A firm that hires out underwater inspection gear to fish farms, harbours and dam operators needs a compact, hand-carried camera vehicle: a remotely operated drone on a tether, with its own battery. Crews launch it from small boats and look along walls, under hulls and up at ceilings. It must therefore move along, and turn about, all three axes and hold any attitude.

The firm services its own fleet. The battery must be changed on a wet deck without opening the electronics, and one worn drive must be replaceable by itself.

The vehicle takes the firm's four-core tether through an M12 x 1 socket. The hand controller sends data on one pair and a 2 kHz, 12 V "on" tone on the other; without the tone the drives must go dead. Tools of up to 1.5 kg, with their own floats, clamp across two parallel 6 mm round bars at 61 mm centres.

The maker turns and mills light alloy and moulds plastics. It winds no motors and cannot weld aluminium pressure-tight.

| Need | Target or limit |
|---|---|
| Volume | 3,000 a year |
| Size over everything | at most 420 x 300 x 185 mm |
| Mass in air, with battery | at most 5 kg |
| Buoyancy, without a tool | within 3% of neutral, in fresh and sea water |
| Depth | 100 m, salt water |
| Mixed dive on one charge | 2 h |
| Speed ahead | at least 1 m/s |
| Light sources facing ahead | at least 3,500 lm |
| Diagonal view in water | at least 80° |
| Lifting by one grip, or hauling by the tether | twice the weight, tool included |
| Surroundings | -10 to 45 °C, outdoors |
| Works cost, without tether and controller | at most 1,000 euros |

## Design

**What a dive asks**

- Pressure at 100 m: 1,025 x 9.81 x 100 = 1.0 MPa.
- Lifting: I aim at 4.5 kg. With a tool, 2 x 6 x 9.81 = 118 N, so every grip, the tail and the tether's cleat get 120 N.
- Energy: I budget a mean of 45 W, so 2 h takes 90 Wh.

**Decisions**

1. **Eight canted thrusters.** The usual layout has four level thrusters at 45° and four upright ones. At 11 N each, only 4 x 11 x 0.707 = 31 N pushes ahead. I put one thruster at each corner of a box, toed in 31° and raised 41.5°, so all eight work in every direction: 8 x 11 x 0.642 = 56 N ahead, 34 N sideways and 58 N up. I estimate 1.25 m/s flat out. By the square root of thrust, the usual layout would reach 0.93 m/s and miss the target. Four right-handed and four left-handed propellers cancel each other's torque in straight travel.

2. **Flooded motors without shaft seals.** Eight sealed pods would mean eight wearing seals, and the cost aim rules them out. I buy potted stators and coated magnet rings, and let water through.
   - The propeller sits directly on the rotor. It takes 0.13 N m at 3,150 rpm, which is the motor's continuous rating. Flat out at 3,600 rpm it takes 0.17 N m, for short spells; the peak is 0.25 N m.
   - Two polymer sleeves carry the 3 mm shaft. Their bore is 3.11 mm as sold, 3.08 pressed in and 3.06 soaked and warm, so the shaft stays free.
   - Holes in the rotor disc and windows beside the screw wells let air out and rinsing water through.
   - The stator's lead boot stands about 2 mm outside the turning hub, and the potted tail clears the hub's mouth by 1.3 mm.

3. **Two pressure hulls, not one.** A single hull would open the electronics at every battery change. The battery gets its own capsule, which slides in through the rear bracket and plugs into the cabin. Two M4 screws with dog points stand in the necks of two studs and hold it. Three turns back free it.

4. **Aluminium shells, screwed together.** Welding is out, so the front cup, capsule lid and dome share one joint: M111 x 1 behind two O-rings. One set of gauges and one seal size serve all three.
   - The capsule's tube is 116 mm across with a 3 mm wall. Even as an endless tube it would buckle only at 2 x 69,000/0.89 x (3/113)³ = 2.9 MPa.
   - The thinnest shell wall, 1.9 mm at the seals and along 48 mm of the front cup, carries 1.0 x 58/1.9 = 31 MPa. Held at the cabin and at its own floor, 83 mm apart, the cup would buckle at about 2.42 x 69,000 x (1.9/114)^2.5/(0.92 x (83/114 - 0.06)) = 9.7 MPa, if it didn't yield first, at about 276 x 1.9/58 = 9.0 MPa.
   - Glass-filled plastic of 9 GPa would need twice the wall for the same buckling pressure. The bore would shrink to 104 mm. The cells reach 102.6 mm across, so 0.7 mm would be left for the pack's 1.65 mm guide rims.

5. **A flat window.** A domed port costs more and stands out to be scratched. Behind flat glass a 152° lens sees 2 x asin(sin 76°/1.33) = 94° in water, which is enough. The 6 mm pane bends to about 1.2 x 1.0 x (27.3/6)² = 25 MPa; 4 mm would see 56 MPa.

6. **Two brackets tied by bars.** A full moulded body needs larger moulds and traps water. Two ribbed ASA brackets carry four thrusters each, and the front one also the lamps. Four 6 mm rails, in pairs 61 mm apart, are each joined from two lengths through the cabin's lugs; the lower pair takes the tools.
   - Four 10 mm rods are the handles. A sideways snatch gives 120 x 261/4 = 7,830 N mm, and 139 MPa at the middle cross hole. An 8 mm rod would reach 332 MPa, beyond the alloy's yield of about 276.
   - The rods are cranked 25 mm, so an upward pull twists each end with 120 x 25/2 = 1,500 N mm. Each end is forked over a web in its socket to take that.

7. **Neutral and nearly level by itself.** Eight foam cores of 18.1 cm³ round the handles lift 8 x 18.1 x 0.87 = 126 g. The cells hang 12 mm low, which brings the centre of mass down by 528 x 12/4,500 = 1.4 mm. That rights the vehicle gently, yet the thrusters can hold it at any angle.

8. **Twelve cells and a live "on" signal.** Twelve 18650 cells, six in series, hold 12 x 3.7 x 2.2 = 97.7 Wh; ten would hold 81 and fall short. Eight motors at 7.1 A and 3 A for the rest make 60 A, which is what two 30 A cells in parallel give. The protection board shuts its main switch only while the tone is there, so a cut tether or a pulled battery leaves everything dead.

9. **Leads that stay out of the propellers.** Each thruster has one 4.6 mm lead from stator to plug. It runs through an open clip in a float and enters the duct by a split elbow. The cabin has eight flats with two ports each.

**How the pieces are made**

- Cabin, front cup, capsule lid and dome: 6061 forgings, turned, and milled where needed. The capsule tube is turned from tube. All are hard anodised.
- Brackets and float shells: moulded ASA, for sunlight.
- Ducts and propellers: moulded PBT-GF30, for stiff thin walls. Lug and lead holes are drilled in a jig, as they lie across the mould's opening.
- Camera carrier and cell holders: moulded PC-ABS.
- Rails: turned aluminium bar. Handle rods: bent soft, aged, then drilled and forked.
- Motor bases, rotor discs, lamp bodies, bezels and card port cap: 6061, turned, and milled where needed. Shafts and studs: stainless steel 316.
- Cell links: blanked copper, nickel-plated. Window gasket and cell pads: die-cut. Boards: FR4. Float cores: sawn from profiled foam.
- Bought: stators, magnet rings, sleeves, cells, camera, glass, LED modules, connectors, valves, seals and screws.

**From bench to water**

1. Build each motor, pass its plug through the duct, screw the motor into the pod, then fit the elbow and propeller.
2. Close the floats round the rods. Build the lamps. Screw lamps and thrusters to their brackets.
3. Weld the cells, mount them behind the lid with the protection board, and close the capsule.
4. Fit ports, boards and camera to the cabin, screw on the cup, test under vacuum and fit the vent plug.
5. Join the rails through the lugs. Add the front bracket, handles and rear bracket, then clip the leads into the floats and plug them in.
6. Slide in the battery and tighten both lock screws. Test under pressure and trim in a tank.

For service, the leads are unplugged and a bracket comes off with its thrusters; three screws then free a single one.

**Check against the brief**

- Size: met, 380 x 271 x 165 mm over stud and screw heads, and 400 mm long with the tail ring swung aft.
- Mass: met by calculation, 4.5 kg.
- Buoyancy: to be tested. Estimated displacement is 4.41 kg in fresh water (2% heavy) and 4.52 kg in the sea (0.4% light).
- Depth: to be tested, with each hull under pressure. Bulkheads, the front cup's thinned wall and the cabin's 3.8 mm floor need that proof.
- Dive time: to be tested. 97.7/45 = 2.2 h when new, with little in hand for cold: beyond a loss of 1 - 90/97.7 = 8%, cells of more than 2.2 Ah are needed; both lamps at full take 32 W of the 45 W.
- Speed: to be tested, estimated at 1.25 m/s.
- Motion about all axes: to be tested in the tank.
- Light: met, 2 x 2,000 lm at the LEDs.
- View: met, 94°.
- Lifting: met at the middle of the rods, 139 MPa; their forked ends, the sockets, the tail with the battery's lock, and the tether cleat to be tested.
- Tool bars and tether socket: met in size; the bars under a 1.5 kg tool to be tested.
- Battery change: met, as the cabin stays closed; the contacts on a wet deck to be tested.
- One drive replaceable by itself: met.
- Dead without the tone: to be tested, expected in 0.1 s.
- Temperature: to be tested. With all thrusters at rated load in 45 °C air, I estimate 131 °C at the driver board's 3.3 V regulator, on a generous count of its load. A 125 °C type would be 6 °C over its limit, so one rated for 150 °C must be specified; it would have 150 - 131 = 19 °C in hand and may cost a little more. It isn't in the model yet, which names a 3.3 V converter only on the control board. It must be measured under that load before release. At -10 °C, a start with ice in the flooded motors is to be tried too; if they stick, they must thaw in the water first.
- Cost at 3,000 a year: not costed, so the limit of 1,000 euros isn't shown to be kept; prices for the bought parts and a costing of the made ones must settle it. Flooded motors, moulded brackets, the flat window and the shared hull joint serve it.

Trade-offs I accept:

- The card port and battery connector are specials, not stock parts.
- The motor's maker must hold the stator's tail and boot to 0.3 mm.
- The limits of the pack monitor and the protection board's transistors must be checked against their data sheets. This one stays open: a part that falls short has to be changed.
- The rear bracket thins to a 0.8 mm land beside its duct openings.

design.py (build123d, millimetres) builds the pieces and their assembly, and ends with product, the parts list, where each made piece names the folder of its shop programs. Its other words: bodies: what moves as one, the first standing still; joins: how the copies of a body hold; joints: a tree, each at 0 in the pose drawn; cables: drawn only; order: each copy with the way it comes from, and how far; show: about six seconds of the product at work; in_place: wound, tied or threaded where it sits; yearly: how many are made in a year; spec: the ratings, loads, sizes and flows of such a product; drives: what moves each axis; tools: tool points with their payload; balances: it walks, flies, swims or balances. Part 1 of 3:

FILE: design.py
"""Eight-thruster inspection ROV: a three-section pressure hull between two moulded brackets.

+x is forward and +y to the left; places are given from the hull's axis. Round pieces are built about their own z.
A half section is a list of (radius, z), or (radius, z, R) where an arc leads there, anticlockwise if R is positive.
"""
from functools import cache
from math import comb, cos, hypot, radians, sin, tan

from build123d import *


AXIS_HEIGHT = 82.5
CORNERS = ((1, 1), (-1, 1), (-1, -1), (1, -1))  # upper left, upper right, lower right, lower left
DRAFT = tan(radians(0.6))
PITCH = {2: 0.4, 2.5: 0.45, 3: 0.5, 4: 0.7}  # ISO 261 coarse

# ---- Pressure hull; z of the cabin's pieces is the vehicle's x
HULL_R, RING_R, HULL_BORE_R = 58, 59.5, 55
SEAL_BORE_R, SPIGOT_R, SEAL_ROOT_R, SEAL_GROOVE = 56.1, 56.02, 54.5, 2.65  # ISO 3601-2 piston groove, 2 mm cord
HULL_THREAD = 111  # cup, lid and dome are all screwed on by the same joint, M111x1 behind two seals
END_SPIGOT = [(54.8, -16.5), (HULL_THREAD / 2, -15.8), (HULL_THREAD / 2, -9.6), (SPIGOT_R, -9), (SPIGOT_R, 0), (HULL_R, 0)]
END_MOUTH = [(56.7, 0), (SEAL_BORE_R, 1.5), (SEAL_BORE_R, 11), (HULL_THREAD / 2, 11.6)]
END_SEALS = (-3, -6.8)
END_GROOVES = [*((SEAL_ROOT_R, 56.2, z, SEAL_GROOVE) for z in END_SEALS), (54.7, 56.2, -10.6, 2)]
CABIN_REAR, CABIN_LEDGE, RING_FRONT, CABIN_SEAM, CABIN_BORE_R = 5, 14, 59, 63, 47
CABIN_FRONT = CABIN_SEAM - END_SPIGOT[0][1]
CABIN_FLOOR, COUPLER_THREAD, COUPLER_HOLE, COUPLER_END, NUT_T = 8.8, 20, 20.1, 21, 3.5
KEY_D = 2.5  # a half-round notch at the top of its hole clocks each half of the battery connector
COUPLER_R, COUPLER_SEAL_R, COUPLER_SEALS = 11, 9.5, (0, -3.6)  # the plug slides in its socket, which is 0.6 clear of it endwise
# Two studs on the capsule's lid enter the cabin's back beside the keel, and a screw's dog point stands in the neck of each
LOCKS, LOCK_X, LOCK_SEAT, LOCK_NOTCH = ((13, -45.8), (-13, -45.8)), 8.7, 56, 8
LOCK_THREAD, LOCK_SCREW_LENGTH, LOCK_DOG_D, LOCK_DOG_LENGTH, LOCK_PLAY = 4, 8, 2.5, 2, 0.25
LOCK_HOLE_D, LOCK_HOLE_DEPTH, LOCK_LEAD_IN, LOCK_THREAD_DEPTH, LOCK_DRILL_DEPTH = 8.2, 7.7, 0.4, 6, 7.1
LOCK_STUD = [(1.5, -5.5), (LOCK_THREAD / 2, -5), (LOCK_THREAD / 2, 0), (3.9, 0), (3.9, 6.7), (3.3, 7.3)]
LOCK_NECK, LOCK_SLOT = (1.8, 4, LOCK_X - CABIN_REAR, LOCK_DOG_D + 2 * LOCK_PLAY), (1, 0.8)
SCALLOP_D, SCALLOP_R, SCALLOP_FLOOR = 20, 41.8, 14.3  # between the flats; they bring the vehicle level and neutral
CABIN_OUTSIDE = [(HULL_R, CABIN_REAR), (RING_R, 6.5), (RING_R, 58.6), (59.1, RING_FRONT), (HULL_R, RING_FRONT), (HULL_R, 62.6), (57.6, CABIN_SEAM),
                 *((r, CABIN_SEAM - z) for r, z in END_SPIGOT[-2::-1])]
CABIN_INSIDE = [(COUPLER_HOLE / 2, CABIN_REAR), (COUPLER_HOLE / 2, CABIN_FLOOR), (37.5, CABIN_FLOOR), (38.5, CABIN_LEDGE),
                (CABIN_BORE_R, CABIN_LEDGE), (CABIN_BORE_R, 55.5), (49, 56.5), (49, 60), (52, 62), (52, 79), (52.5, CABIN_FRONT)]
CABIN_GROOVES = [(inner, outer, CABIN_SEAM - z, width) for inner, outer, z, width in END_GROOVES]
FLAT_R, FLAT_WIDTH, FLAT_SPAN, FLAT_CORNERS = 52, 24, (9.5, RING_FRONT + 0.2), (10, 1.6)  # the square front corners keep the cutter's radius
EDGE_BREAK, BREAK_INSET, BREAK_ANGLE = 0.3, 0.5, 10  # round each flat; the bevel of its front edge runs that far to each side and blunts the corners
PORT_AFT, PORT_FORE, SOCKET_AFT, SOCKET_FORE, VALVE_AFT, VENT_FORE = 19.5, 49, 22, 48, 18.5, 45
VALVE_THREAD, PLUG_THREAD, SOCKET_THREAD, CARD_THREAD = 8, 10, 12, 16  # all of 1 mm pitch
LEAD_ANGLES, LAMP_ANGLES, TOP, KEEL = (45, 135, 225, 315), (0, 180), 90, 270  # round the hull, from the left side over the top
PORTS = {**{angle: ((PORT_AFT, PLUG_THREAD), (PORT_FORE, PLUG_THREAD)) for angle in (*LEAD_ANGLES, 180)},
         0: ((SOCKET_AFT, CARD_THREAD), (PORT_FORE, PLUG_THREAD)), TOP: ((SOCKET_AFT, SOCKET_THREAD), (SOCKET_FORE, SOCKET_THREAD)),
         KEEL: ((VALVE_AFT, VALVE_THREAD), (VENT_FORE, PLUG_THREAD))}
SOCKET_FLANGE, SOCKET_MOUTH = 7, 12
CARD_FLANGE, CARD_MOUTH, CARD_NECK = 3, 11, (7.25, 8.2, 4, 2)  # the card's slot stands clear of the recess
CARD_CAP = [(9.2, 0), (9.5, 0.3), (9.5, 12.9), (8.9, 13.5)]
CARD_CAP_ROOM = [(8.8, 0), (8.45, 0.5), (8.45, 2), (CARD_THREAD / 2, 2.3), (CARD_THREAD / 2, 9), (7.5, 9), (7.5, 11.5), (0, 11.5)]
CARD_CAP_GRIP = (5, 12.5)  # finely knurled
LUG_SPAN, LUG_R, LUG_FILLET = (7.5, 14.5), 4.2, 1.6

WINDOW_D, WINDOW_T, WINDOW_SEAT, WINDOW_GROOVE = 60, 6, 165.5, 168
CUP_FLOOR, CUP_SHOULDER, CUP_FRONT, BEZEL_THREAD, NOSE = 162.8, 173, 178.3, 67, 182.7
CUP_OUTSIDE = [(57.6, CABIN_SEAM), (HULL_R, 63.4), (HULL_R, 134), (54.8, 140), (38, CUP_SHOULDER, 50), (35, CUP_SHOULDER),
               (35, 178), (34.7, CUP_FRONT)]
CUP_LINE, CUP_THREAD_END = (57.85, 132.5, 1), 82  # a fine cove: its root radius, place and diameter
CUP_ROOM = [*((r, CABIN_SEAM + z) for r, z in END_MOUTH), (HULL_THREAD / 2, CUP_THREAD_END), (HULL_BORE_R, CUP_THREAD_END),
            (HULL_BORE_R, 135.2), (52.8, 139.2), (44.5, CUP_FLOOR, 47), (27 + EDGE_BREAK, CUP_FLOOR), (27, CUP_FLOOR + EDGE_BREAK)]
CUP_RECESS = (54.9, SEAL_BORE_R, CUP_THREAD_END + 24, 48)  # runs the thread out and lightens the wall
CUP_MOUTH = [CUP_ROOM[-1], (27, WINDOW_SEAT - EDGE_BREAK), (27 + EDGE_BREAK, WINDOW_SEAT), (30.1, WINDOW_SEAT), (30.1, 170.2), (30.5, 171.2),
             (BEZEL_THREAD / 2, 171.2), (BEZEL_THREAD / 2, CUP_FRONT - EDGE_BREAK), (BEZEL_THREAD / 2 + EDGE_BREAK, CUP_FRONT)]
CUP_GROOVES = [(30, 31.6, WINDOW_GROOVE, SEAL_GROOVE), (32.9, 33.6, 171.95, 1.5)]  # radii, middle, width
GASKET_D, GASKET_BORE, GASKET_T, GASKET_SQUEEZE = 65, 55, 1, 0.2  # cushions the glass
BEZEL_BACK = WINDOW_SEAT + WINDOW_T + GASKET_T - GASKET_SQUEEZE
BEZEL_OUTSIDE = [(32.8, BEZEL_BACK), (BEZEL_THREAD / 2, 173), (BEZEL_THREAD / 2, CUP_FRONT), (35, CUP_FRONT), (35, 182.3), (34.6, NOSE)]
BEZEL_INSIDE = [(27.2, BEZEL_BACK), (27.2, 173), (33.7, NOSE)]
BEZEL_RELIEF = (32.75, 33.6, 177.55, 1.5)
BEZEL_NOTCH_D, BEZEL_NOTCH_R, BEZEL_NOTCH_FLOOR = 6.4, 28.6, 174.5

TUBE_FRONT, TUBE_LENGTH = 2, 155
TUBE_OUTSIDE = [(57.7, 0), (HULL_R, 0.3), (HULL_R, TUBE_LENGTH / 2)]
TUBE_MOUTH = [*END_MOUTH, (HULL_THREAD / 2, 19.5), (HULL_BORE_R, 19.5)]
TUBE_RELIEF = (54.9, 55.7, 18.5, 2)
LID_FACE, LID_LEDGE, LID_THREAD, LID_HOLE = CABIN_REAR - TUBE_FRONT, -5.5, 28, 28.1
LID_OUTSIDE = [*END_SPIGOT, (HULL_R, 2.2), (57.2, LID_FACE)]
LID_SKIRT = [(52.5, -16.5), (52, -16), (52, LID_LEDGE), (41.5, LID_LEDGE)]
LID_WEB = [(40, -1.3), (23, -1.3), (21.5, LID_LEDGE)]
LID_SEAT = [(LID_HOLE / 2, LID_LEDGE), (LID_HOLE / 2, -1.2), (18, -1.2), (18, LID_FACE)]
SPANNER_HOLE_D, SPANNER_HOLE_DEPTH, SPANNER_R, SPANNER_ANGLE = 4, 3, 45.5, 135
LID_VALVE_R, LID_VALVE_ANGLE, LID_VALVE_WELL = 47, 225, (11, 3)  # the cells' relief valve is sunk in the lid's face
GAS_WAY = (6, 1.8)  # width and depth of the groove from that valve to the rim
DOME_TIP, STUD_THREAD, STUD_THREAD_DEPTH = 37.4, 4, 7.1
DOME_OUTSIDE = [(HULL_R, 1.2), (57.7, 1.5), (55.2, 1.5), (39, 25.2, 38), (4.5, DOME_TIP, 68)]
DOME_INSIDE = [(52.3, -16.5), (51.1, 4.5), (37.3, 23, 34), (8, 34.2, 65), (5.5, 26), (0, 26)]
TAIL = TUBE_FRONT - TUBE_LENGTH - DOME_TIP
TAIL_STUD = [(1.5, -6), (STUD_THREAD / 2, -5.5), (STUD_THREAD / 2, 0), (3.7, 0), (3.7, 6), (3.2, 6.5)]
STUD_RELIEF, STUD_WAIST = (1.5, 2.2, -0.55, 1.1), (3.2, 3.8, 2.9, 4)
STUD_EYE_D, STUD_EYE_Z, STUD_CROSS = 2.6, 3, (4.8, 1, 0.8)
TAIL_RING_R, TAIL_RING_WIRE = 11.5, 1.6

# ---- Frame
RAIL_Y, RAIL_Z, RAIL_R, RAIL_FRONT, RAIL_REAR, RAIL_STUD = 30.5, 55.7, 3, 136, -127.5, 14
FRONT_RAIL_LENGTH, REAR_RAIL_LENGTH = RAIL_FRONT - LUG_SPAN[1], LUG_SPAN[0] - RAIL_REAR
FRAME_SCREW, FRAME_THREAD_DEPTH, RAIL_SOCKET_DEPTH, RAIL_HOLE = 2.5, 6.5, 8, 3.2
ROD_D, ROD_MIDDLE, ROD_Y, ROD_Z, ROD_CRANK = 10, 13.5, 101, 47, 25
ROD_HALF, ROD_KNEE, ROD_ANGLE, ROD_BEND_R, ROD_SCREW, ROD_CHAMFER = 134, 75, 40, 20, 130.5, 1
ROD_SLOT, ROD_SLOT_DEPTH, ROD_END_PLAY = 3, 7, 0.4  # each end is forked over a web across its socket, which takes the crank's torque
FLOAT_HALF, FLOAT_DEPTH, FLOAT_TOP, FLOAT_EAR, FLOAT_WALL, FLOAT_END_ROUND = 67, 10.5, 15.5, -25, 1.6, 1.5
FLOAT_FILLET, FLOAT_BOSS_FILLET, CLIP_FLOOR = FLOAT_WALL / 2, FLOAT_WALL / 4, 2.5  # inside the shells
FLOAT_NOTCH = (48, 53)  # half lengths at its floor and at its mouth
FLOAT_SCREWS, FLOAT_SEAT, ROD_HOLE = (-60.5, 0, 60.5), 7.9, 2.5
FLOAT_SLOTS = [(x, y) for x in (-40.5, -20.5, 20.5, 40.5) for y in (3.5, -4.5)]
CLIP_DROP, CLIP_INSET, CLIP_WIDTH, LEAD_D = 18.6, 6.7, 4.2, 4.6
FLOAT_CORE_HALF = [(2.1, 0), (3.3, -1.2), (8.5, -1.2), (8.5, 3.5), (6.7, 6.6), (3.5, 8.5)]  # it straddles the rod
FLOAT_CORE, FLOAT_CORE_LENGTH = [*FLOAT_CORE_HALF, *((-y, z) for y, z in FLOAT_CORE_HALF[::-1])], 129.5

# ---- Brackets: x across, y up, z away from the middle of the vehicle. A quarter is drawn and mirrored twice.
# A row is one spoke of the skin from collar to rim: the rim's x and y, then the height of six poles along it.
FRONT_ROWS = (
    (109, 0, 180, 180, 180, 180, 170, 165), (119, 14, 180, 179, 179, 179, 168, 164), (132, 30, 180, 178, 179, 179, 162, 159),
    (134, 51, 180, 177, 178, 177, 154, 148), (126, 74, 180, 176, 176, 169, 147, 134), (101, 83, 180, 177, 171, 157, 143, 122),
    (73, 82, 180, 179, 167, 143, 133, 123), (52, 70, 180, 180, 167, 141, 133, 129), (43, 58, 180, 180, 169, 149, 142, 136),
    (37, 51, 180, 179, 170, 159, 152, 138), (28, 50, 180, 179, 170, 163, 157, 138), (19, 57, 180, 178, 170, 163, 159, 138),
    (10, 59, 180, 178, 170, 163, 159, 138), (0, 60, 180, 178, 170, 163, 159, 138))
REAR_ROWS = (
    (119, 0, 153, 153, 153, 153, 145, 136), (126, 15, 153, 152, 152, 152, 145, 136), (133, 32, 152, 152, 152, 151, 143, 132),
    (134, 53, 151, 151, 151, 148, 139, 117), (121, 76, 149, 148, 147, 143, 132, 101), (96, 84, 144, 142, 142, 137, 124, 93),
    (70, 79, 140, 138, 137, 132, 118, 100), (53, 67, 138, 134, 133, 129, 120, 112), (42, 62, 139, 133, 130, 127, 124, 121),
    (33, 61, 143, 137, 133, 130, 128, 126), (25, 61, 149, 143, 138, 135, 132, 130), (17, 62, 151, 146, 142, 138, 134, 131),
    (8, 63, 151, 147, 143, 139, 135, 131), (0, 64, 151, 147, 143, 139, 135, 131))
FRONT, REAR = 1, -1
ROWS = {FRONT: FRONT_ROWS, REAR: REAR_ROWS}
SKIN_START = {FRONT: (36.9, 182.2), REAR: (60.7, 154)}  # radius and height at the collar
COLLAR = {FRONT: (35.3, 37.5, CUP_SHOULDER + 0.4, NOSE), REAR: (58.3, 61, 150.5, 154.5)}  # bore, outside, foot, top
LIP = {FRONT: 6, REAR: 5}
WALL, RIM_ROUND, RIM_FLARE, DOME_STEP = 2.2, 2.6, 0.06, 5.5
RIB_T, RIB_HEIGHT = 1.2, 2.8
RIBS_ACROSS = {FRONT: (14, 25, 37), REAR: (5, 15, 26, 37)}
RIBS_UPRIGHT = {FRONT: [(8, 140), (22, 140), (41, 140), (100, 118), (116, 118)], REAR: [(x, 90) for x in range(62, 113, 10)]}  # x, and z where the taper starts
RIBS_STEEP = {FRONT: 37, REAR: 45}  # from this y on, the upright ribs are tapered
OPENING_R = 31.4
# Where a rear opening leaves the skin at a shallow angle, its edge ends in a land of 0.8: degrees round the duct, depth behind its mouth
OPENING_LAND = ((180, 20.2), (195, 27.1), (210, 33), (225, 37.6), (240, 40.3), (255, 39.8), (270, 36.8), (285, 33), (300, 28.5), (315, 23.2))
BROW_TOP, BROW_R, BROW_FACE, BROW_BACK = 72, 74, 140.5, 134.5
RAIL_SEAT = {FRONT: RAIL_FRONT + 2.5, REAR: -RAIL_REAR + 2.5}
ROD_SOCKET_DEPTH, ROD_SOCKET_WALL, ROD_PAD, ROD_SCREW_HOLE = 7.5, 2.3, 133.5, 2.8
GUSSET = ((0.5, 1.4, 12), (25, 2, 56))  # beside each socket: height over its mouth, thickness, span
VENT = [(89.5, 0), (103.3, -3.6), (110.3, -14.6), (108, 0), (110.3, 14.6), (103.3, 3.6)]
HOOK_NOSE, HOOK_HALF, HOOK_FOOT, HOOK_TOP = 114.5, 12.5, 62.3, 71.5  # the cleat that takes the tether's pull
HOOK_BACK = [(70, 120.2), (67.5, 120.5), (65.4, 126.4)]  # y, z
HORN, HORN_R = [(HOOK_HALF, 121.8), (HOOK_HALF - 1, 124), (0, 119.8)], 17.9  # x, z

# ---- Thrusters: z runs out through the duct's outer mouth, where it is 0
MOUTH = {FRONT: (156.5, 78, 56), REAR: (147.5, 79.5, 56)}
TOE_IN, RISE = 31, 41.5
DUCT_LENGTH, DUCT_MOUTH_R, DUCT_BORE_R, POD_R, POD_END = 46, 30.2, 28.9, 12.5, -10
DUCT_OUTSIDE = [(30.35, -DUCT_LENGTH), (30.55, -30), (DUCT_MOUTH_R, 0)]
DUCT_BORE = [(29.3, -DUCT_LENGTH), (DUCT_BORE_R, POD_END), (29.15, 0)]
LEAD_STRUT = 120  # the inboard strut, behind which the lead runs
THIN_STRUT = [(-1, POD_END), (1, POD_END), (0.8, -3), (0.45, -2), (-0.45, -2), (-0.8, -3)]
WIDE_STRUT = [(-2.75, POD_END), (2.75, POD_END), (2.6, -3), (2.1, -2.5), (-2.1, -2.5), (-2.6, -3)]
STRUT_HOLLOW = [(-1.25, POD_END), (1.25, POD_END), (1.1, -4.2), (-1.1, -4.2)]
# Each lug: the face that seats on the bracket's boss (x, y, z of the bracket), and where its blade runs down to.
LUGS = {FRONT: (((102.5, 74.3, 120.5), (103, 53)), ((87, 75.6, 120.5), (92.5, 57)), ((53, 25, 153), (62, 32))),
        REAR: (((102, 72.5, 102), (104, 47)), ((82, 72.5, 102), (94, 48)), ((62, 15, 132), (71, 20)))}
LUG_T, LUG_WIDTH, LUG_HOLE, PILOT_D, PILOT_DEPTH = 3, 6, 2.5, 1.75, 7.1
MOTOR_PCD_R, POD_SEAT, POD_TOP, BASE_FACE, PILOT_R = 8, -5, 8, -8.5, 10.75
STATOR_SEAT, BASE_END, BUSH_D, BUSH_FLANGE, BUSH_LEAD_IN = -14, -37, 4.5, 0.75, 0.3
BUSH_PRESS, BUSH_BORE = 0.03, 3.11  # as sold; pressed in, the bore is 3.08, and 3.06 when soaked and warm
MOTOR_BASE = [(3.2, BASE_END), (3.48, -36.5), (3.48, STATOR_SEAT), (12.2, STATOR_SEAT), (POD_R, -13.7), (POD_R, POD_END),
              (PILOT_R - 0.1, POD_END), (PILOT_R - 0.1, -8.8), (10.35, BASE_FACE)]
STATOR_R, STATOR_LENGTH, END_TURNS, AIR_GAP, YOKE_BORE_R, YOKE_R = 9, 20, 1.4, 0.3, 10.4, 11.2
LEAD_SLOT, LEAD_SLOT_R = 4, 7  # open to the rim, so that the stator drops in with its lead
BOOT_ROOT, BOOT_D, BOOT_LENGTH = (15.5, 0, -13), 5.4, 5  # where the lead's jacket is potted into the stator, well outside the turning hub
TAIL_RELIEF = 0.5  # over the hub's mouth the stator's tail lies this far behind the face of the base
LEAD_Z, ELBOW_HOLE = -16, 11.5  # the lead's plug passes through this hole in the duct
ELBOW_RISE, ELBOW_REACH, ELBOW_SWING, ELBOW_DEPTH = 4, 9, 35, 3
ROTOR_END, SHAFT_D, SHAFT_TOP, SHAFT_END = -42.5, 3, -5.1, -44.5
CLIP_GROOVES = [(1.15, 1.7, z, 0.65) for z in (-6.75, ROTOR_END - 0.33)]  # DIN 6799
YOKE_SEAT, YOKE_SEAT_R, YOKE_NOTCH_D = -41, YOKE_BORE_R - 0.04, 3  # the ring slips on with its coat whole, and epoxy fills the gap
ROTOR_DISC = [(10.7, ROTOR_END), (11, -42.2), (11, YOKE_SEAT), (YOKE_SEAT_R, YOKE_SEAT), (YOKE_SEAT_R, -38.4), (10.1, -38)]
SHAFT_SEAT_D = 2.97
# Water runs through each motor, and air out of it: by holes in the rotor disc, and a window inside each screw well of hub and pod
FLUSH_HOLE_D, FLUSH_HOLE_R, FLUSH_WINDOW = 4, 6.3, 2.4
WELL_R, WELL_BOSS_R, WELL_HOLE_R, WELL_TAPER = 2.15, 3.4, 1.15, tan(radians(3))
HUB_MOUTH, HUB_SEAT, HUB_TIP, HUB_R = -14.8, -45, -54.6, 12.75
HUB = [(0, HUB_TIP), (0.9, HUB_TIP), (12.45, -41.5, 14), (HUB_R, HUB_MOUTH), (0, HUB_MOUTH)]
HUB_ROOM = [(0, -52.9), (11.27, -42.1, 12.3), (11.55, HUB_MOUTH), (0, HUB_MOUTH)]
HUB_SHADOW = [(-5.5, -38.5), (5.5, -23.9), (5.85, HUB_MOUTH), (-6.6, HUB_MOUTH)]  # behind a blade the hub tapers the other way
BLADE_Z, BLADE_TIP_R, BLADE_LAND = -31, 28, 1
BLADE_ROWS = ((10, 10, 15, 3.2), (16, 9.5, 9.5, 2.4), (22, 10.5, 7, 1.9), (29, 14, 6.5, 1.5))  # radius, width, rise, thickness along z

# ---- Lamps: z is 0 at the back
LAMP_X, LAMP_Y, LAMP_R, LAMP_LENGTH, LAMP_THREAD, GLAND_THREAD = 150, 70.8, 12.6, 22.4, 23, 8
LAMP_FLOOR, LAMP_GLASS_SEAT, LAMP_GLASS_D, LAMP_GLASS_T = 6.4, 13.6, 20, 4
LED_PAD_T, LED_BOARD_T, LED_R, LAMP_RING_BACK = 0.2, 2, 8.8, 18
GLAND_END, WIRE_GROOVE, WIRE_FLOOR, LED_NOTCH_X = 4.6, 4, 4.8, 6.8  # the wires run in a groove under the LED's board, and up through its notch
LED_PADS = (-1.3, 1.3, 0)  # anode, cathode, thermistor
LED_SIDE, REFLECTOR_WINDOW, REFLECTOR_FOOT = 7, 7.2, (9, 2.2)
REFLECTOR = [(3.3, 1), (5.4, 1), (8.7, 4.4), (8.7, 4.9), (8.1, 4.9)]
LAMP_OUTSIDE = [(10.5, 0), (11, 0.5), (11, 5), (LAMP_R, 7), (LAMP_R, 22.1), (12.3, LAMP_LENGTH)]
LAMP_INSIDE = [(GLAND_THREAD / 2, LAMP_FLOOR), (9, LAMP_FLOOR), (9, LAMP_GLASS_SEAT), (10.05, LAMP_GLASS_SEAT), (10.05, 17),
               (10.3, 17.6), (LAMP_THREAD / 2, 17.6), (LAMP_THREAD / 2, LAMP_LENGTH)]
LAMP_GROOVES = [(10, 10.8, 15.6, 1.5), (11, 11.6, 18.15, 1.1)]
EAR_REACH, EAR_R, EAR_FILLET, EAR_SPAN = 18, 3.2, 4.2, (12, 15)
LAMP_RING = [(9.2, 0), (11, 0), (LAMP_THREAD / 2, 0.5), (LAMP_THREAD / 2, 4), (11.1, 4.4), (9.7, 4.4)]
LAMP_NOTCH_D, LAMP_NOTCH_R, LAMP_NOTCH_FLOOR, LAMP_PITCH = 3, 8.9, 2.4, 0.75

# ---- Electronics; the board stack is turned so that its posts stand between the ports
BOARD_D, BOARD_T, POST_R, STACK_TURN = 96, 1.6, 42, 22.5
LONG_POST, SHORT_POST, POST_STUD, POST_THREAD_DEPTH, POST_HOLE = 70, 25, 5, 5.8, 3.2
DRIVER_Z = CABIN_LEDGE + LONG_POST
CONTROL_Z = DRIVER_Z + BOARD_T + SHORT_POST
CARRIER_Z = CONTROL_Z + BOARD_T + SHORT_POST
CARRIER_T, CARRIER_HEIGHT, CAMERA_SEAT, CAMERA_HOLES = 2, 26.3, 9, 28
CARRIER = [(28.8, 0), (47, 0), (46.95, CARRIER_T), (30.5, CARRIER_T), (26.2, CARRIER_HEIGHT), (9.3, CARRIER_HEIGHT),
           (9.3, CARRIER_HEIGHT - CARRIER_T), (24.5, CARRIER_HEIGHT - CARRIER_T)]
INSIDE_ROUND, OUTSIDE_ROUND = 1, 3  # where the walls of the camera carrier and the cell holders meet
PHASE_PLUGS = (8.5, 40.3)  # across and along each of the driver board's four main directions
SUPPLY_PADS, PILOT_PLUG, STACK_PLUGS, CONTROL_INLET = ((-3.6, 0), (3.6, 0)), (0, -15), ((0, 9), (0, -9)), (-5, -38)
# Degrees on the boards at which each loom passes the driver board's edge, and at which its plug stands
CONTROL_PLUGS = {"tether": (55, 61), "accessory": (63, 82), "left lamp": (-27, -8), "card": (-35, -28), "right lamp": (153, 168), "depth": (145, 150)}
CONTROL_PLUG_R, CAMERA_PLUG = 39, (0, 0)

# ---- Cell pack, 6S2P
CELL_PITCH, CELL_LENGTH, CELL_SHOULDER, PACK_POST_R = 19, 65, 63.8, 45.5
PACK_DROP = 12  # rights the vehicle; the lock studs keep the cells low
HOLDER_R, HOLDER_T, PEG_HEIGHT, STRIP_T, PAD_T = 54.7, 2, 12, 0.3, 3
HOLDER = [(0, 0), (HOLDER_R, 0), (HOLDER_R - 0.15, 8), (HOLDER_R - 1.8, 8), (HOLDER_R - 1.9, HOLDER_T), (0, HOLDER_T)]
CELL_COLUMNS = [CELL_PITCH * (k - 1.5) for k in range(4)]
CELL_ROWS = [CELL_PITCH * (1 - k) - PACK_DROP for k in range(3)]
PEGS = [(CELL_PITCH * i, CELL_PITCH * (1.5 - j) - PACK_DROP) for i in range(-2, 3) for j in range(4) if j < 3 or abs(i) == 1]
TAP_PLUGS, TAP_WAY_D = ((42.5, CELL_ROWS[1]), (-42.5, CELL_ROWS[1])), 10
TAP_PITCH = 2  # JST PH
PACK_PLUG, PACK_WINDOW = (0, 32), (24, 14, 3)  # the pack's three plugs pass through the holder to the protection board
TERMINAL_REACH, TERMINAL_FLANGE, TERMINAL_BEND_R, STRIP_WIDTH, STRIP_EYE, STRIP_ROUND = 18, 10, 0.5, 8, 10, 2
SQUARE_LINK = (CELL_PITCH + STRIP_WIDTH, CELL_PITCH + STRIP_WIDTH, STRIP_ROUND)
LONG_LINK = (3 * CELL_PITCH + STRIP_WIDTH, STRIP_WIDTH + 2, STRIP_ROUND)
PAD_SIZE, PAD_HOLE = (66, 46, 3), 10
GUARD_D, GUARD_X = 100, TUBE_FRONT + LID_LEDGE - SHORT_POST - BOARD_T  # the protection board
SOCKET_BACK, SOCKET_SHELL_R = -21, 13
GUARD_OUT_PADS, GUARD_PILOT_PAD, GUARD_TAIL_HOLE = ((7, -7), (-7, -7)), (0, 8), 4.4  # under the battery socket's solder tails
HOLDER_X = GUARD_X - SHORT_POST
PACK_X = HOLDER_X - HOLDER_T - LONG_POST / 2

UP = (Align.CENTER, Align.CENTER, Align.MIN)
DOWN = (Align.CENTER, Align.CENTER, Align.MAX)


def polar(r, angle, z=0):
    return Vector(r * cos(radians(angle)), r * sin(radians(angle)), z)


def half_section(points):
    """The sketch that a round piece is revolved from."""
    with BuildSketch(Plane.XZ) as section:
        with BuildLine():
            for a, b in zip(points, [*points[1:], points[0]]):
                if len(b) == 3:
                    RadiusArc(a[:2], b[:2], -b[2])
                elif a[:2] != b:
                    Line(a[:2], b)
        make_face()
    return section.sketch


def backward(points):
    """The same contour, run from its other end."""
    arcs = [(), *((-p[2],) if len(p) == 3 else () for p in points[:0:-1])]
    return [(*p[:2], *arc) for p, arc in zip(points[::-1], arcs)]


def to_axis(points):
    return half_section([(0, points[0][1]), *points, (0, points[-1][1])])


def groove(inner, outer, middle, width):
    low, high = middle - width / 2, middle + width / 2
    return half_section([(inner, low), (outer, low), (outer, high), (inner, high)])


def circles(piece, *corners):
    """The edges of a round piece at these corners of its half section."""
    return [e for e in piece.edges().filter_by(GeomType.CIRCLE) if any(hypot(e.radius - r, e.arc_center.Z - z) < 0.01 for r, z in corners)]


def tapped_hole(d, depth):
    """A blind thread down from z = 0, with the run-out and point of its drill."""
    core, end = (d - PITCH[d]) / 2, depth + 1.6 * PITCH[d]
    with BuildPart() as hole:
        revolve(half_section([(0, -end - 0.6 * core), (core, -end), (core, -depth), (d / 2, -depth), (d / 2, 0), (0, 0)]), Axis.Z)
    return hole.part


def drafted_pin(x, y, start, end, r, taper=DRAFT):
    """A boss or core pin along z that has radius r at its start and grows toward its end."""
    return Solid.make_cone(r, r + abs(end - start) * taper, abs(end - start), Plane((x, y, start), x_dir=(0.6, -0.8, 0), z_dir=(0, 0, end - start)))


# ---------------------------------------------------------------- brackets
def duct_seat(end):
    """The plane of the duct's mouth in the bracket's first quarter; its x points upward."""
    along, across, high = MOUTH[end]
    axis = Vector(-sin(radians(TOE_IN)) * cos(radians(RISE)), sin(radians(RISE)), cos(radians(TOE_IN)) * cos(radians(RISE)))
    return Plane((across, high, along), x_dir=Vector(0, 1, 0) - axis * axis.Y, z_dir=axis)


@cache
def skin_poles(end):
    """Seven poles for each row, with the mirrored rows that carry the skin over both planes of symmetry."""
    rows, (radius, top) = ROWS[end], SKIN_START[end]
    pitch = 90 / (len(rows) - 1)
    rim = [Vector(rows[1][0], -rows[1][1]), *(Vector(row[:2]) for row in rows), Vector(-rows[-2][0], rows[-2][1])]
    net = []
    for k, row in enumerate(rows):
        start, out = polar(radius * 3 / (2 + cos(radians(pitch))), k * pitch), polar(1, k * pitch)
        reach = (rim[k + 1] - start).length
        step, spare = (DOME_STEP, reach - 19) if end == FRONT else (reach / 7, reach)
        last = rim[k + 1] - (rim[k + 2] - rim[k]).cross(Vector(0, 0, 1)).normalized() * max(spare / 9, 1.4)
        plan = [*(start + out * (step * n) for n in range(4)), (start + out * (3 * step) + last) / 2, last, rim[k + 1]]
        net.append([Vector(p.X, p.Y, z) for p, z in zip(plan, (top, *row[2:]))])
    return [*([Vector(p.X, -p.Y, p.Z) for p in net[k]] for k in (2, 1)), *net, *([Vector(-p.X, p.Y, p.Z) for p in net[k]] for k in (-2, -3))]


def skin(end, spoke, t):
    """Point, slope along the spoke and slope across it; spoke counts rows, and t runs from collar (0) to rim (1)."""
    k, s = int(spoke), spoke % 1
    blend = ((1 - s) ** 3 / 6, (3 * s ** 3 - 6 * s * s + 4) / 6, (-3 * s ** 3 + 3 * s * s + 3 * s + 1) / 6, s ** 3 / 6)
    blend_rate = (-(1 - s) ** 2 / 2, 1.5 * s * s - 2 * s, -1.5 * s * s + s + 0.5, s * s / 2)
    lower = [0, *(comb(5, n) * t ** n * (1 - t) ** (5 - n) for n in range(6)), 0]
    share = [t * a + (1 - t) * b for a, b in zip(lower, lower[1:])]
    share_rate = [6 * (a - b) for a, b in zip(lower, lower[1:])]
    poles = [tuple(p) for row in skin_poles(end)[k + 1:k + 5] for p in row]
    weights = ([a * b for a in across for b in along] for across, along in ((blend, share), (blend, share_rate), (blend_rate, share)))
    return [Vector([sum(w * p[i] for w, p in zip(ws, poles)) for i in range(3)]) for ws in weights]


@cache
def spoke_line(end, spoke, depth, short=0):
    """Points along a spoke, depth under the skin, up to the rim's corner; the lip's edge; and the lip's outward normal."""
    corner, along, across = skin(end, spoke, 1)
    normal = along.cross(across).normalized()
    down = across.cross(Vector(0, 0, 1)).normalized() * RIM_FLARE - Vector(0, 0, 1)
    outward = down.cross(across).normalized()
    mitre = (normal + outward) * (depth / (1 + normal.dot(outward)))
    cut_back = short + depth * tan(radians(normal.get_angle(outward)) / 2)
    last = 1
    while (skin(end, spoke, last)[0] - corner).cross(across.normalized()).length < cut_back - 0.01:
        here, rate, _ = skin(end, spoke, last)
        last -= 0.7 * (cut_back - (here - corner).cross(across.normalized()).length) / rate.length
    points = [p - a.cross(b).normalized() * depth for p, a, b in (skin(end, spoke, last * n / 10) for n in range(11))]
    slip = (corner - mitre - points[-1]) * (0 if short else 1)
    return [p + slip * (n / 10) ** 6 for n, p in enumerate(points)], corner + down * LIP[end] - outward * depth, outward


def spline(points):
    return Edge.make_spline(points, parameters=[float(n) for n in range(len(points))])


def closed(curves, corners):
    """A section of curves, closed by straight lines through the corners."""
    stops = [curves[-1] @ 1, *corners, curves[0] @ 0]
    return Wire([*curves, *(Edge.make_line(a, b) for a, b in zip(stops, stops[1:]))])


def spokes(end):
    return [n / 2 for n in range(2 * len(ROWS[end]) - 1)]


def shell_quarter(end):
    """The wall from the collar to the lip, round at the rim."""
    sections = []
    for spoke in spokes(end):
        outer, edge, _ = spoke_line(end, spoke, 0, RIM_ROUND)
        inner, inner_edge, _ = spoke_line(end, spoke, WALL)
        corner = skin(end, spoke, 1)[0]
        lip = corner + (edge - corner).normalized() * RIM_ROUND
        rim = [Edge.make_line(a, b) for a, b in ((lip, edge), (edge, inner_edge), (inner_edge, inner[-1]))]
        sections.append(closed([spline(outer), Edge.make_bezier(outer[-1], corner, lip), *rim, spline(inner[::-1])], []))
    return Solid.make_loft(sections)


@cache
def under_skin(end):
    """All that lies under the middle of the wall: bosses and sockets are trimmed to it."""
    sections = []
    for spoke in spokes(end):
        middle, edge, _ = spoke_line(end, spoke, WALL / 2)
        foot = middle[-1] + (edge - middle[-1]) * 2.5
        hub = Vector(middle[0].X, middle[0].Y) * 0.8
        sections.append(closed([spline(middle)], [foot, Vector(foot.X, foot.Y, 60), hub + (0, 0, 60), hub + (0, 0, middle[0].Z)]))
    return Solid.make_loft(sections)


def rib_layer(end):
    """From the middle of the wall down to the ribs' crests."""
    sections = []
    for spoke in spokes(end):
        middle, edge, _ = spoke_line(end, spoke, WALL / 2)
        crest = [p - (0, 0, RIB_HEIGHT) for p in spoke_line(end, spoke, WALL)[0]]
        foot = middle[-1] + (edge - middle[-1]) * 0.85
        sections.append(closed([spline(middle), Edge.make_line(middle[-1], foot), Edge.make_line(foot, crest[-1]), spline(crest[::-1])], []))
    return Solid.make_loft(sections)


def opening(end, depth=DUCT_LENGTH + 1):
    """The way of a duct through its bracket."""
    return Solid.make_cylinder(OPENING_R, depth + 23, duct_seat(end).offset(-depth))


def opening_land():
    with BuildPart() as land:
        for angle, depth in OPENING_LAND:
            with BuildSketch(duct_seat(REAR).location * Rot(0, 0, angle) * Pos(OPENING_R, 0, -depth) * Rot(90, 0, 0)):
                Rectangle(3, 4, align=(Align.CENTER, Align.MIN))
        loft()
    return land.part


def rod_screw_hole(end, length):
    return Solid.make_cylinder(ROD_SCREW_HOLE / 2, length, Plane((ROD_Y + ROD_CRANK - 2, ROD_Z, ROD_SCREW + end * ROD_MIDDLE), z_dir=(1, 0, 0)))


def rib_plan(end):
    """A grid that keeps clear of the collar and the lamp."""
    with BuildSketch(Plane.XY.offset(80)) as plan:
        with Locations([(70, y) for y in RIBS_ACROSS[end]]):
            Rectangle(150, RIB_T)
        with Locations([(x, 0) for x, _ in RIBS_UPRIGHT[end]]):
            Rectangle(RIB_T, 2 * RIBS_ACROSS[end][-1])
        Circle(COLLAR[end][1] - 0.7, mode=Mode.SUBTRACT)
        if end == FRONT:
            with Locations((LAMP_Y, 0)):
                Circle(LAMP_R + 1.4, mode=Mode.SUBTRACT)
    return plan.sketch


def bracket_quarter(end):
    """What both brackets have: wall, ribs, duct opening, lug bosses and the socket of a handle rod."""
    rod_x, rod_end = ROD_Y + ROD_CRANK, ROD_HALF + end * ROD_MIDDLE + ROD_END_PLAY
    mouth = rod_end - ROD_END_PLAY - ROD_SOCKET_DEPTH
    with BuildPart() as ribs:
        extrude(rib_plan(end), amount=110)
        with BuildSketch(Plane.XZ.offset(-RIBS_STEEP[end])):
            with Locations(RIBS_UPRIGHT[end]):
                Trapezoid(2.1, 50, 90.65, align=(Align.CENTER, Align.MIN))
        extrude(amount=-50)
        if end == FRONT:
            with Locations((0, 49)):
                Box(50, 50, NOSE + 10, align=Align.MIN, mode=Mode.SUBTRACT)
        add(rib_layer(end), mode=Mode.INTERSECT)
        add(Pos(0, 0, 0.5) * opening(end, 70), mode=Mode.SUBTRACT)
    with BuildPart() as bosses:
        add(drafted_pin(rod_x, ROD_Z, mouth, NOSE, ROD_D / 2 + ROD_SOCKET_WALL))
        for rise, *size in GUSSET:
            with BuildSketch(Plane((rod_x + 1, ROD_Z, mouth + rise))):
                Rectangle(*size)
        loft(ruled=True)
        add(drafted_pin(rod_x, ROD_Z, rod_end + 30, mouth, ROD_D / 2 - 1.4), mode=Mode.SUBTRACT)
        if end == REAR:  # the socket is open toward the duct
            with BuildSketch(Plane((rod_x, ROD_Z, mouth - 1), x_dir=polar(1, 210), z_dir=(0, 0, 1))):
                Polygon((0, -3.4), (4.1, -3.4), (4.1, -8), (9, -8), (9, 8), (4.1, 8), (4.1, 3.4), (0, 3.4), align=None)
            extrude(amount=30, taper=0.6, mode=Mode.SUBTRACT)
        add([drafted_pin(x, y, z, NOSE, 2.4) for (x, y, z), _ in LUGS[end]])
        add(under_skin(end), mode=Mode.INTERSECT)
    with BuildPart() as web:
        with BuildSketch(Plane.XZ.offset(-ROD_Z)) as section:
            with Locations((rod_x, mouth + ROD_END_PLAY)):
                Trapezoid(ROD_SLOT + 0.25, 24, 90.5, align=(Align.CENTER, Align.MIN))
            chamfer(section.vertices().group_by(Axis.Y)[0], 0.4)
        extrude(amount=ROD_D / 2 + 0.8, both=True)
        add(under_skin(end), mode=Mode.INTERSECT)
    with BuildPart() as quarter:
        add(shell_quarter(end))
        add(ribs.part)
        add(bosses.part)
        revolve(collar_section(end), Axis.Z, 90)
        with BuildSketch(Plane.YZ.offset(ROD_PAD)) as pad:
            with Locations((ROD_Z, mouth)):
                Trapezoid(7.4, 7.4, 88, align=(Align.CENTER, Align.MIN))
            fillet(pad.vertices().group_by(Axis.Y)[-1], 3)
        extrude(amount=-3.2)
        add(opening(end), mode=Mode.SUBTRACT)
        add([drafted_pin(x, y, z + PILOT_DEPTH, z, PILOT_D / 2 - 0.03) for (x, y, z), _ in LUGS[end]], mode=Mode.SUBTRACT)
        add(drafted_pin(rod_x, ROD_Z, rod_end - ROD_CHAMFER, mouth - 6, ROD_D / 2 + 0.08), mode=Mode.SUBTRACT)
        with Locations((rod_x, ROD_Z, rod_end)):
            Cone(ROD_D / 2 + 0.08, ROD_D / 2 - 0.9, ROD_CHAMFER, align=DOWN, mode=Mode.SUBTRACT)
        add(web.part)
        add(rod_screw_hole(end, 15), mode=Mode.SUBTRACT)
    return quarter.part


def collar_section(end):
    bore, outside, foot, top = COLLAR[end]
    return half_section([(bore + 0.12, foot), (outside - 0.1, foot), (outside, top - 1.2), (outside - 0.5, top, 1.8), (bore, top)])


def brow(inset, top):
    """The crescent above the nose that takes the rails."""
    with BuildPart() as crescent:
        with Locations((0, BROW_TOP - BROW_R, top)):
            depth = 20 if inset else BROW_FACE - BROW_BACK
            Cone(BROW_R - inset + depth * RIM_FLARE, BROW_R - inset, depth, align=DOWN)
        if not inset:
            fillet(crescent.edges().group_by(Axis.Z)[-1], 1.2)
        with Locations((0, 46, 100)):
            Box(44 if inset else 46, 40, 60, align=Align.MIN, mode=Mode.INTERSECT)
    return crescent.part

@cache
def front_quarter():
    with BuildPart() as crescent:
        add(brow(0, BROW_FACE))
        add(under_skin(FRONT), mode=Mode.SUBTRACT)
    lamp_face, ear_face = LAMP_X + LAMP_LENGTH, LAMP_X + EAR_SPAN[1]
    with BuildPart() as lamp_well:
        with Locations((LAMP_Y, 0, lamp_face - 2)):
            Cone(LAMP_R + 1.8, LAMP_R + 12.6, 12, align=UP, rotation=(0, 0, -90))
        add([drafted_pin(LAMP_Y + side * EAR_REACH, 0, ear_face, NOSE, 2.4) for side in (1, -1)])
        add(under_skin(FRONT), mode=Mode.INTERSECT)
    with BuildPart() as quarter:
        add(bracket_quarter(FRONT))
        add(crescent.part)
        add(brow(WALL, BROW_FACE - WALL), mode=Mode.SUBTRACT)
        add(drafted_pin(RAIL_Y, RAIL_Z, RAIL_FRONT - 2.7, BROW_FACE - 1, 4.7))
        with Locations((RAIL_Y, RAIL_Z, RAIL_FRONT)):
            Cone(RAIL_R + 0.25, RAIL_R + 0.1, 3, align=DOWN, mode=Mode.SUBTRACT)
            Cylinder(1.45, 10, mode=Mode.SUBTRACT)
        add(drafted_pin(RAIL_Y, RAIL_Z, RAIL_SEAT[FRONT], BROW_FACE + 1, 3), mode=Mode.SUBTRACT)
        add(lamp_well.part)
        with Locations((LAMP_Y, 0, lamp_face)):
            Cone(LAMP_R + 0.25, LAMP_R + 11, 12, align=UP, rotation=(0, 0, -90), mode=Mode.SUBTRACT)
            Cylinder(LAMP_R + 0.25, 10, align=DOWN, rotation=(0, 0, -90), mode=Mode.SUBTRACT)
        add([drafted_pin(LAMP_Y + side * EAR_REACH, 0, ear_face + PILOT_DEPTH, ear_face, PILOT_D / 2 - 0.03) for side in (1, -1)], mode=Mode.SUBTRACT)
        with BuildSketch(Plane.XY.offset(155)) as vent:
            Polygon(*VENT, align=None)
            fillet([v for v in vent.vertices() if (round(v.X, 1), round(v.Y, 1)) in VENT[0::2]], 1.5)
            fillet([v for v in vent.vertices() if (round(v.X, 1), round(v.Y, 1)) in VENT[1::2]], 9)
        extrude(amount=25, mode=Mode.SUBTRACT)
    return quarter.part


@cache
def rear_quarter():
    top, rail_end = COLLAR[REAR][3] - 0.3, -RAIL_REAR
    with BuildPart() as ridge:
        add(drafted_pin(RAIL_Y, RAIL_Z, top, rail_end + 1, 4.3))
        add(under_skin(REAR), mode=Mode.SUBTRACT)
    with BuildPart() as roots:
        add(drafted_pin(RAIL_Y, RAIL_Z, rail_end - 3, top - 0.5, 4.2))
        with BuildSketch(Plane.YZ):
            Polygon((HOOK_FOOT - 3.2, 126), (HOOK_FOOT, 126), (HOOK_FOOT, 151.2), (HOOK_FOOT - 3.6, 151.2), align=None)
        extrude(amount=14.3)
        add(under_skin(REAR), mode=Mode.INTERSECT)
    with BuildPart() as tongue:
        with BuildSketch(Plane.XZ.offset(-HOOK_FOOT)):
            with BuildLine():
                ThreePointArc((-14, 127), (0, HOOK_NOSE), (14, 127))
                Line((14, 127), (-14, 127))
            make_face()
        extrude(amount=4)
        with BuildSketch(Plane.YZ):
            Polygon((HOOK_FOOT - 3, 112), (HOOK_FOOT - 0.4, 112), (HOOK_FOOT - 0.1, 128), (HOOK_FOOT - 3.15, 128), align=None)
        extrude(amount=20, mode=Mode.INTERSECT)
    with BuildPart() as stem:
        with BuildSketch(Plane.YZ):
            Polygon((HOOK_FOOT - 1, HOOK_NOSE + 0.9), (HOOK_BACK[0][0], HOOK_NOSE + 0.9), *HOOK_BACK, (HOOK_FOOT - 1, HOOK_BACK[-1][1]), align=None)
        extrude(amount=3)
        with BuildSketch(Plane.XZ):
            Polygon((0, 110), (2.3, 110), (2.7, 130), (0, 130), align=None)
        extrude(amount=-HOOK_TOP, mode=Mode.INTERSECT)
    with BuildPart() as horn:
        with BuildSketch(Plane.XZ.offset(-HOOK_TOP)):
            with BuildLine():
                RadiusArc((0, HOOK_NOSE + 0.3), HORN[0], -14.7)
                Line(*HORN[:2])
                RadiusArc(*HORN[1:], HORN_R)
                Line(HORN[2], (0, HOOK_NOSE + 0.3))
            make_face()
        extrude(amount=3)
        with BuildSketch(Plane.YZ):
            Polygon((HOOK_TOP - 2.6, 110), (HOOK_TOP - 0.3, 110), (HOOK_TOP, 126), (HOOK_TOP - 2.9, 126), align=None)
        extrude(amount=20, mode=Mode.INTERSECT)
    with BuildPart() as quarter:
        add(bracket_quarter(REAR))
        add(opening_land(), mode=Mode.SUBTRACT)
        add(ridge.part)
        add(roots.part)
        add([tongue.part, stem.part, horn.part])
        with Locations((RAIL_Y, RAIL_Z, rail_end)):
            Cone(RAIL_R + 0.35, RAIL_R + 0.1, 9, align=DOWN, mode=Mode.SUBTRACT)
            Cylinder(1.45, 10, mode=Mode.SUBTRACT)
        add(drafted_pin(RAIL_Y, RAIL_Z, RAIL_SEAT[REAR], top + 1, 2.65), mode=Mode.SUBTRACT)
    return quarter.part


def whole_bracket(quarter):
    with BuildPart() as bracket:
        add(quarter)
        mirror(about=Plane.YZ)
        mirror(about=Plane.XZ)
    return bracket.part


def make_front_bracket():
    return whole_bracket(front_quarter())


def make_rear_bracket():
    return whole_bracket(rear_quarter())


# ---------------------------------------------------------------- frame
def make_front_rail():
    """Its stud passes the cabin's lug and screws into the rear rail."""
    with BuildPart() as rail:
        Cylinder(RAIL_R, FRONT_RAIL_LENGTH, align=UP)
        Cylinder(1.5, RAIL_STUD, align=DOWN)  # M3
        chamfer([e for e in rail.edges().filter_by(GeomType.CIRCLE) if abs(e.center().Z) > 1], 0.4)
        with Locations((0, 0, FRONT_RAIL_LENGTH)):
            add(tapped_hole(FRAME_SCREW, FRAME_THREAD_DEPTH), mode=Mode.SUBTRACT)
    return rail.part


def make_rear_rail():
    with BuildPart() as rail:
        Cylinder(RAIL_R, REAR_RAIL_LENGTH, align=UP)
        chamfer(rail.edges().filter_by(GeomType.CIRCLE), 0.4)
        with Locations((0, 0, REAR_RAIL_LENGTH)):
            add(tapped_hole(FRAME_SCREW, FRAME_THREAD_DEPTH), mode=Mode.SUBTRACT)
        add(tapped_hole(3, RAIL_SOCKET_DEPTH), rotation=(180, 0, 0), mode=Mode.SUBTRACT)
    return rail.part


def make_handle_rod():
    elbow = ROD_KNEE + ROD_CRANK / tan(radians(ROD_ANGLE))
    with BuildPart() as rod:
        with BuildLine() as path:
            FilletPolyline((-ROD_HALF, ROD_CRANK), (-elbow, ROD_CRANK), (-ROD_KNEE, 0), (ROD_KNEE, 0), (elbow, ROD_CRANK),
                           (ROD_HALF, ROD_CRANK), radius=ROD_BEND_R)
        with BuildSketch(Plane((-ROD_HALF, ROD_CRANK, 0), x_dir=(0, 0, 1), z_dir=(1, 0, 0))):
            Circle(ROD_D / 2)
        sweep(path=path.line)
        chamfer([e for e in rod.edges() if abs(e.center().X) > ROD_HALF - 0.1], ROD_CHAMFER)
        with Locations([Plane((x, ROD_CRANK, 0), z_dir=(0, 1, 0)) for x in (ROD_SCREW, -ROD_SCREW)]):
            Cylinder(FRAME_SCREW / 2, ROD_D + 2, mode=Mode.SUBTRACT)
        with BuildSketch():
            with Locations((ROD_HALF, ROD_CRANK), (-ROD_HALF, ROD_CRANK)):
                SlotCenterToCenter(2 * ROD_SLOT_DEPTH, ROD_SLOT)
        extrude(amount=ROD_D, both=True, mode=Mode.SUBTRACT)
        with Locations([Plane((x, 0, 0), z_dir=(0, 1, 0)) for x in FLOAT_SCREWS]):
            Cylinder(ROD_HOLE / 2, ROD_D + 2, mode=Mode.SUBTRACT)
    return rod.part


def float_half(inset):
    """One side of a float, or the room in it: x along the rod, y away from the vehicle's mid plane, z from the seam."""
    half, top, ear = FLOAT_HALF - inset, FLOAT_TOP - inset, FLOAT_EAR + inset
    floor, mouth = (x + 0.6 * inset for x in FLOAT_NOTCH)
    with BuildPart() as side:
        with BuildSketch():
            Polygon((half, top), (-half, top), (-half, ear), (-mouth, ear), (-floor, -top), (floor, -top), (mouth, ear), (half, ear), align=None)
        extrude(amount=FLOAT_DEPTH - inset, taper=1)
        upright = [e for e in side.edges() if 1 < e.center().Z < FLOAT_DEPTH - inset - 1 and abs(e.center().X) < half - 1]
        fillet(upright, 3.6)
        rim = side.faces().sort_by(Axis.Z)[-1].edges()
        fillet([e for e in rim if e.center().Y < -10], 3 - inset)
        fillet(side.faces().sort_by(Axis.Z)[-1].edges().sort_by(Axis.Y)[-1], 8.5 - inset)
        ends = side.faces().sort_by(Axis.X)
        fillet([e for e in ends[0].edges() + ends[-1].edges() if e.center().Z > 0.1], FLOAT_FILLET if inset else FLOAT_END_ROUND)
    return side.part


def float_room(boss_r):
    """The room in a shell, round its three screw bosses."""
    with BuildPart() as room:
        add(float_half(FLOAT_WALL))
        add([drafted_pin(x, 0, 3, FLOAT_DEPTH - 1, boss_r) for x in FLOAT_SCREWS], mode=Mode.SUBTRACT)
        fillet([e for root in room.faces().sort_by(Axis.Z)[-1].inner_wires() for e in root.edges()], FLOAT_BOSS_FILLET)
    return room.part


def make_outer_float_shell():
    with BuildPart() as shell:
        add(float_half(0))
        add(float_room(3.1), mode=Mode.SUBTRACT)
        Cylinder(ROD_D / 2, 2 * FLOAT_HALF + 2, rotation=(0, 90, 0), mode=Mode.SUBTRACT)
        add([drafted_pin(x, 0, 9.2, 0, 1.45) for x in FLOAT_SCREWS], mode=Mode.SUBTRACT)  # for M2 inserts
    return shell.part


def make_inner_float_shell():
    """Slotted so that it floods; each ear has an open clip that pinches a thruster's lead."""
    with BuildPart() as room:
        add(float_room(3.4))
        with BuildSketch(Plane.YZ) as clip_back:
            Polygon((-30, CLIP_FLOOR), (-14.4, CLIP_FLOOR), (-14.1, 12), (-30, 12), align=None)
            fillet(clip_back.vertices().sort_by_distance((0, 0))[0], FLOAT_WALL)
        extrude(amount=FLOAT_HALF, both=True, mode=Mode.SUBTRACT)
        fillet(room.edges(Select.NEW), FLOAT_FILLET)
    with BuildPart() as shell:
        add(float_half(0))
        add(room.part, mode=Mode.SUBTRACT)
        Cylinder(ROD_D / 2, 2 * FLOAT_HALF + 2, rotation=(0, 90, 0), mode=Mode.SUBTRACT)
        with Locations([(x, 0, FLOAT_DEPTH) for x in FLOAT_SCREWS]):
            CounterBoreHole(1.2, 2.15, FLOAT_DEPTH - FLOAT_SEAT)
        with BuildSketch(Plane.XY.offset(FLOAT_DEPTH)):
            with Locations(FLOAT_SLOTS):
                SlotOverall(13, 2)
        extrude(amount=-FLOAT_WALL, mode=Mode.SUBTRACT)
        with BuildSketch(Plane.YZ) as clip:
            with Locations((-CLIP_DROP, CLIP_INSET - LEAD_D / 2 - 0.1)):
                Trapezoid(CLIP_WIDTH, 9, 91, align=(Align.CENTER, Align.MIN))
            fillet(clip.vertices().group_by(Axis.Y)[0], CLIP_WIDTH / 2 - 0.2)
        extrude(amount=FLOAT_HALF + 1, both=True, mode=Mode.SUBTRACT)
    return shell.part


def make_float_core():
    with BuildPart() as core:
        with BuildSketch(Plane.YZ):
            Polygon(*FLOAT_CORE, align=None)
        extrude(amount=FLOAT_CORE_LENGTH / 2, both=True)
    return core.part


# ---------------------------------------------------------------- thrusters
def lug_blades(end):
    """The lugs in the duct's coordinates, each with the plane of its screw."""
    into_duct, lugs = duct_seat(end).location.inverse(), []
    for (x, y, z), root in LUGS[end]:
        run = Vector(root) - Vector(x, y)
        face = Plane((x, y, z), x_dir=run, z_dir=(0, 0, 1))
        with BuildPart() as blade:
            with BuildSketch(face):
                Circle(LUG_WIDTH / 2)
                Rectangle(run.length, LUG_WIDTH, align=(Align.MIN, Align.CENTER))
            extrude(amount=-LUG_T)
        lugs.append((blade.part.moved(into_duct), Plane(into_duct * face.location)))
    return lugs


def pod_body(inset):
    return half_section([(0, POD_END), (POD_R - inset, POD_END), (POD_R - inset - 0.1, -7), (0.8, 8.5 - 1.3 * inset, 18 - inset), (0, 8.9 - 1.4 * inset)])


def strut(section, angle, start, end):
    with BuildPart() as bar:
        with BuildSketch(Plane(polar(start, angle), x_dir=polar(1, angle + 90), z_dir=polar(1, angle))):
            Polygon(*section, align=None)
        extrude(amount=end - start)
    return bar.part


def strut_room():
    return strut(STRUT_HOLLOW, 0, POD_R, DUCT_BORE_R) & turned([(DUCT_BORE_R - 0.5, POD_END), (DUCT_BORE_R - 0.7, 0)], [(POD_R + 0.5, POD_END), (POD_R + 0.7, 0)])


def screw_well(foot, seat, top):
    """The counterbore and hole of a screw in pod or hub."""
    return [drafted_pin(0, 0, seat, top, WELL_R, WELL_TAPER), drafted_pin(0, 0, foot, seat, WELL_HOLE_R)]


def well_boss(foot, seat, top):
    """The boss round that well, with a window toward the thruster's axis."""
    with BuildPart() as boss:
        add(drafted_pin(0, 0, foot, top, WELL_BOSS_R))
        with BuildSketch(Plane((-WELL_BOSS_R, 0, foot), x_dir=(1, 0, 0), z_dir=(0, 0, top - foot))):
            Rectangle(2 * WELL_BOSS_R, FLUSH_WINDOW)
        extrude(amount=abs(top - foot), taper=0.6, mode=Mode.SUBTRACT)
        add(drafted_pin(0, 0, foot, top, WELL_R - abs(seat - foot) * WELL_TAPER, WELL_TAPER))
    return boss.part


def pod_room():
    with BuildPart() as room:
        revolve(pod_body(POD_R - PILOT_R - 0.05), Axis.Z)
        with PolarLocations(MOTOR_PCD_R, 3, 60):
            add(well_boss(BASE_FACE, POD_SEAT, POD_TOP), mode=Mode.SUBTRACT)
    return room.part


def duct_moulding(end):
    """Duct, struts, pointed pod and lugs in one."""
    with BuildPart() as part:
        revolve(Rot(0, 0, -90) * to_axis(DUCT_OUTSIDE), Axis.Z)
        add([blade for blade, _ in lug_blades(end)])
        split(bisect_by=Plane.XY.offset(-DUCT_LENGTH))
        revolve(to_axis(DUCT_BORE), Axis.Z, mode=Mode.SUBTRACT)
        revolve(pod_body(0), Axis.Z)
        add([strut(THIN_STRUT if angle else WIDE_STRUT, angle, POD_R - 3, DUCT_BORE_R + 0.6) for angle in (0, 120, 240)])
        add([pod_room(), strut_room()], mode=Mode.SUBTRACT)
        with PolarLocations(MOTOR_PCD_R, 3, 60):
            add(screw_well(BASE_FACE, POD_SEAT, POD_TOP), mode=Mode.SUBTRACT)
    return part.part


@cache
def duct(end, mirrored):
    if mirrored:
        return duct(end, False).mirror(Plane.XZ)
    with BuildPart() as part:
        add(duct_moulding(end))
        with Locations([screw for _, screw in lug_blades(end)]):
            Cylinder(LUG_HOLE / 2, LUG_T, align=DOWN, mode=Mode.SUBTRACT)
        with Locations(Plane(polar(DUCT_MOUTH_R, LEAD_STRUT, LEAD_Z), z_dir=polar(1, LEAD_STRUT))):
            Cylinder(ELBOW_HOLE / 2, 2 * ELBOW_DEPTH, mode=Mode.SUBTRACT)
    return part.part


def make_front_duct_a():
    return duct(FRONT, False)


def make_front_duct_b():
    return duct(FRONT, True)


def make_rear_duct_a():
    return duct(REAR, False)


def make_rear_duct_b():
    return duct(REAR, True)


def hub_room():
    with BuildPart() as room:
        revolve(half_section(HUB_ROOM), Axis.Z)
        with PolarLocations(MOTOR_PCD_R, 3):
            add(well_boss(ROTOR_END, HUB_SEAT, HUB_TIP), mode=Mode.SUBTRACT)
    return room.part
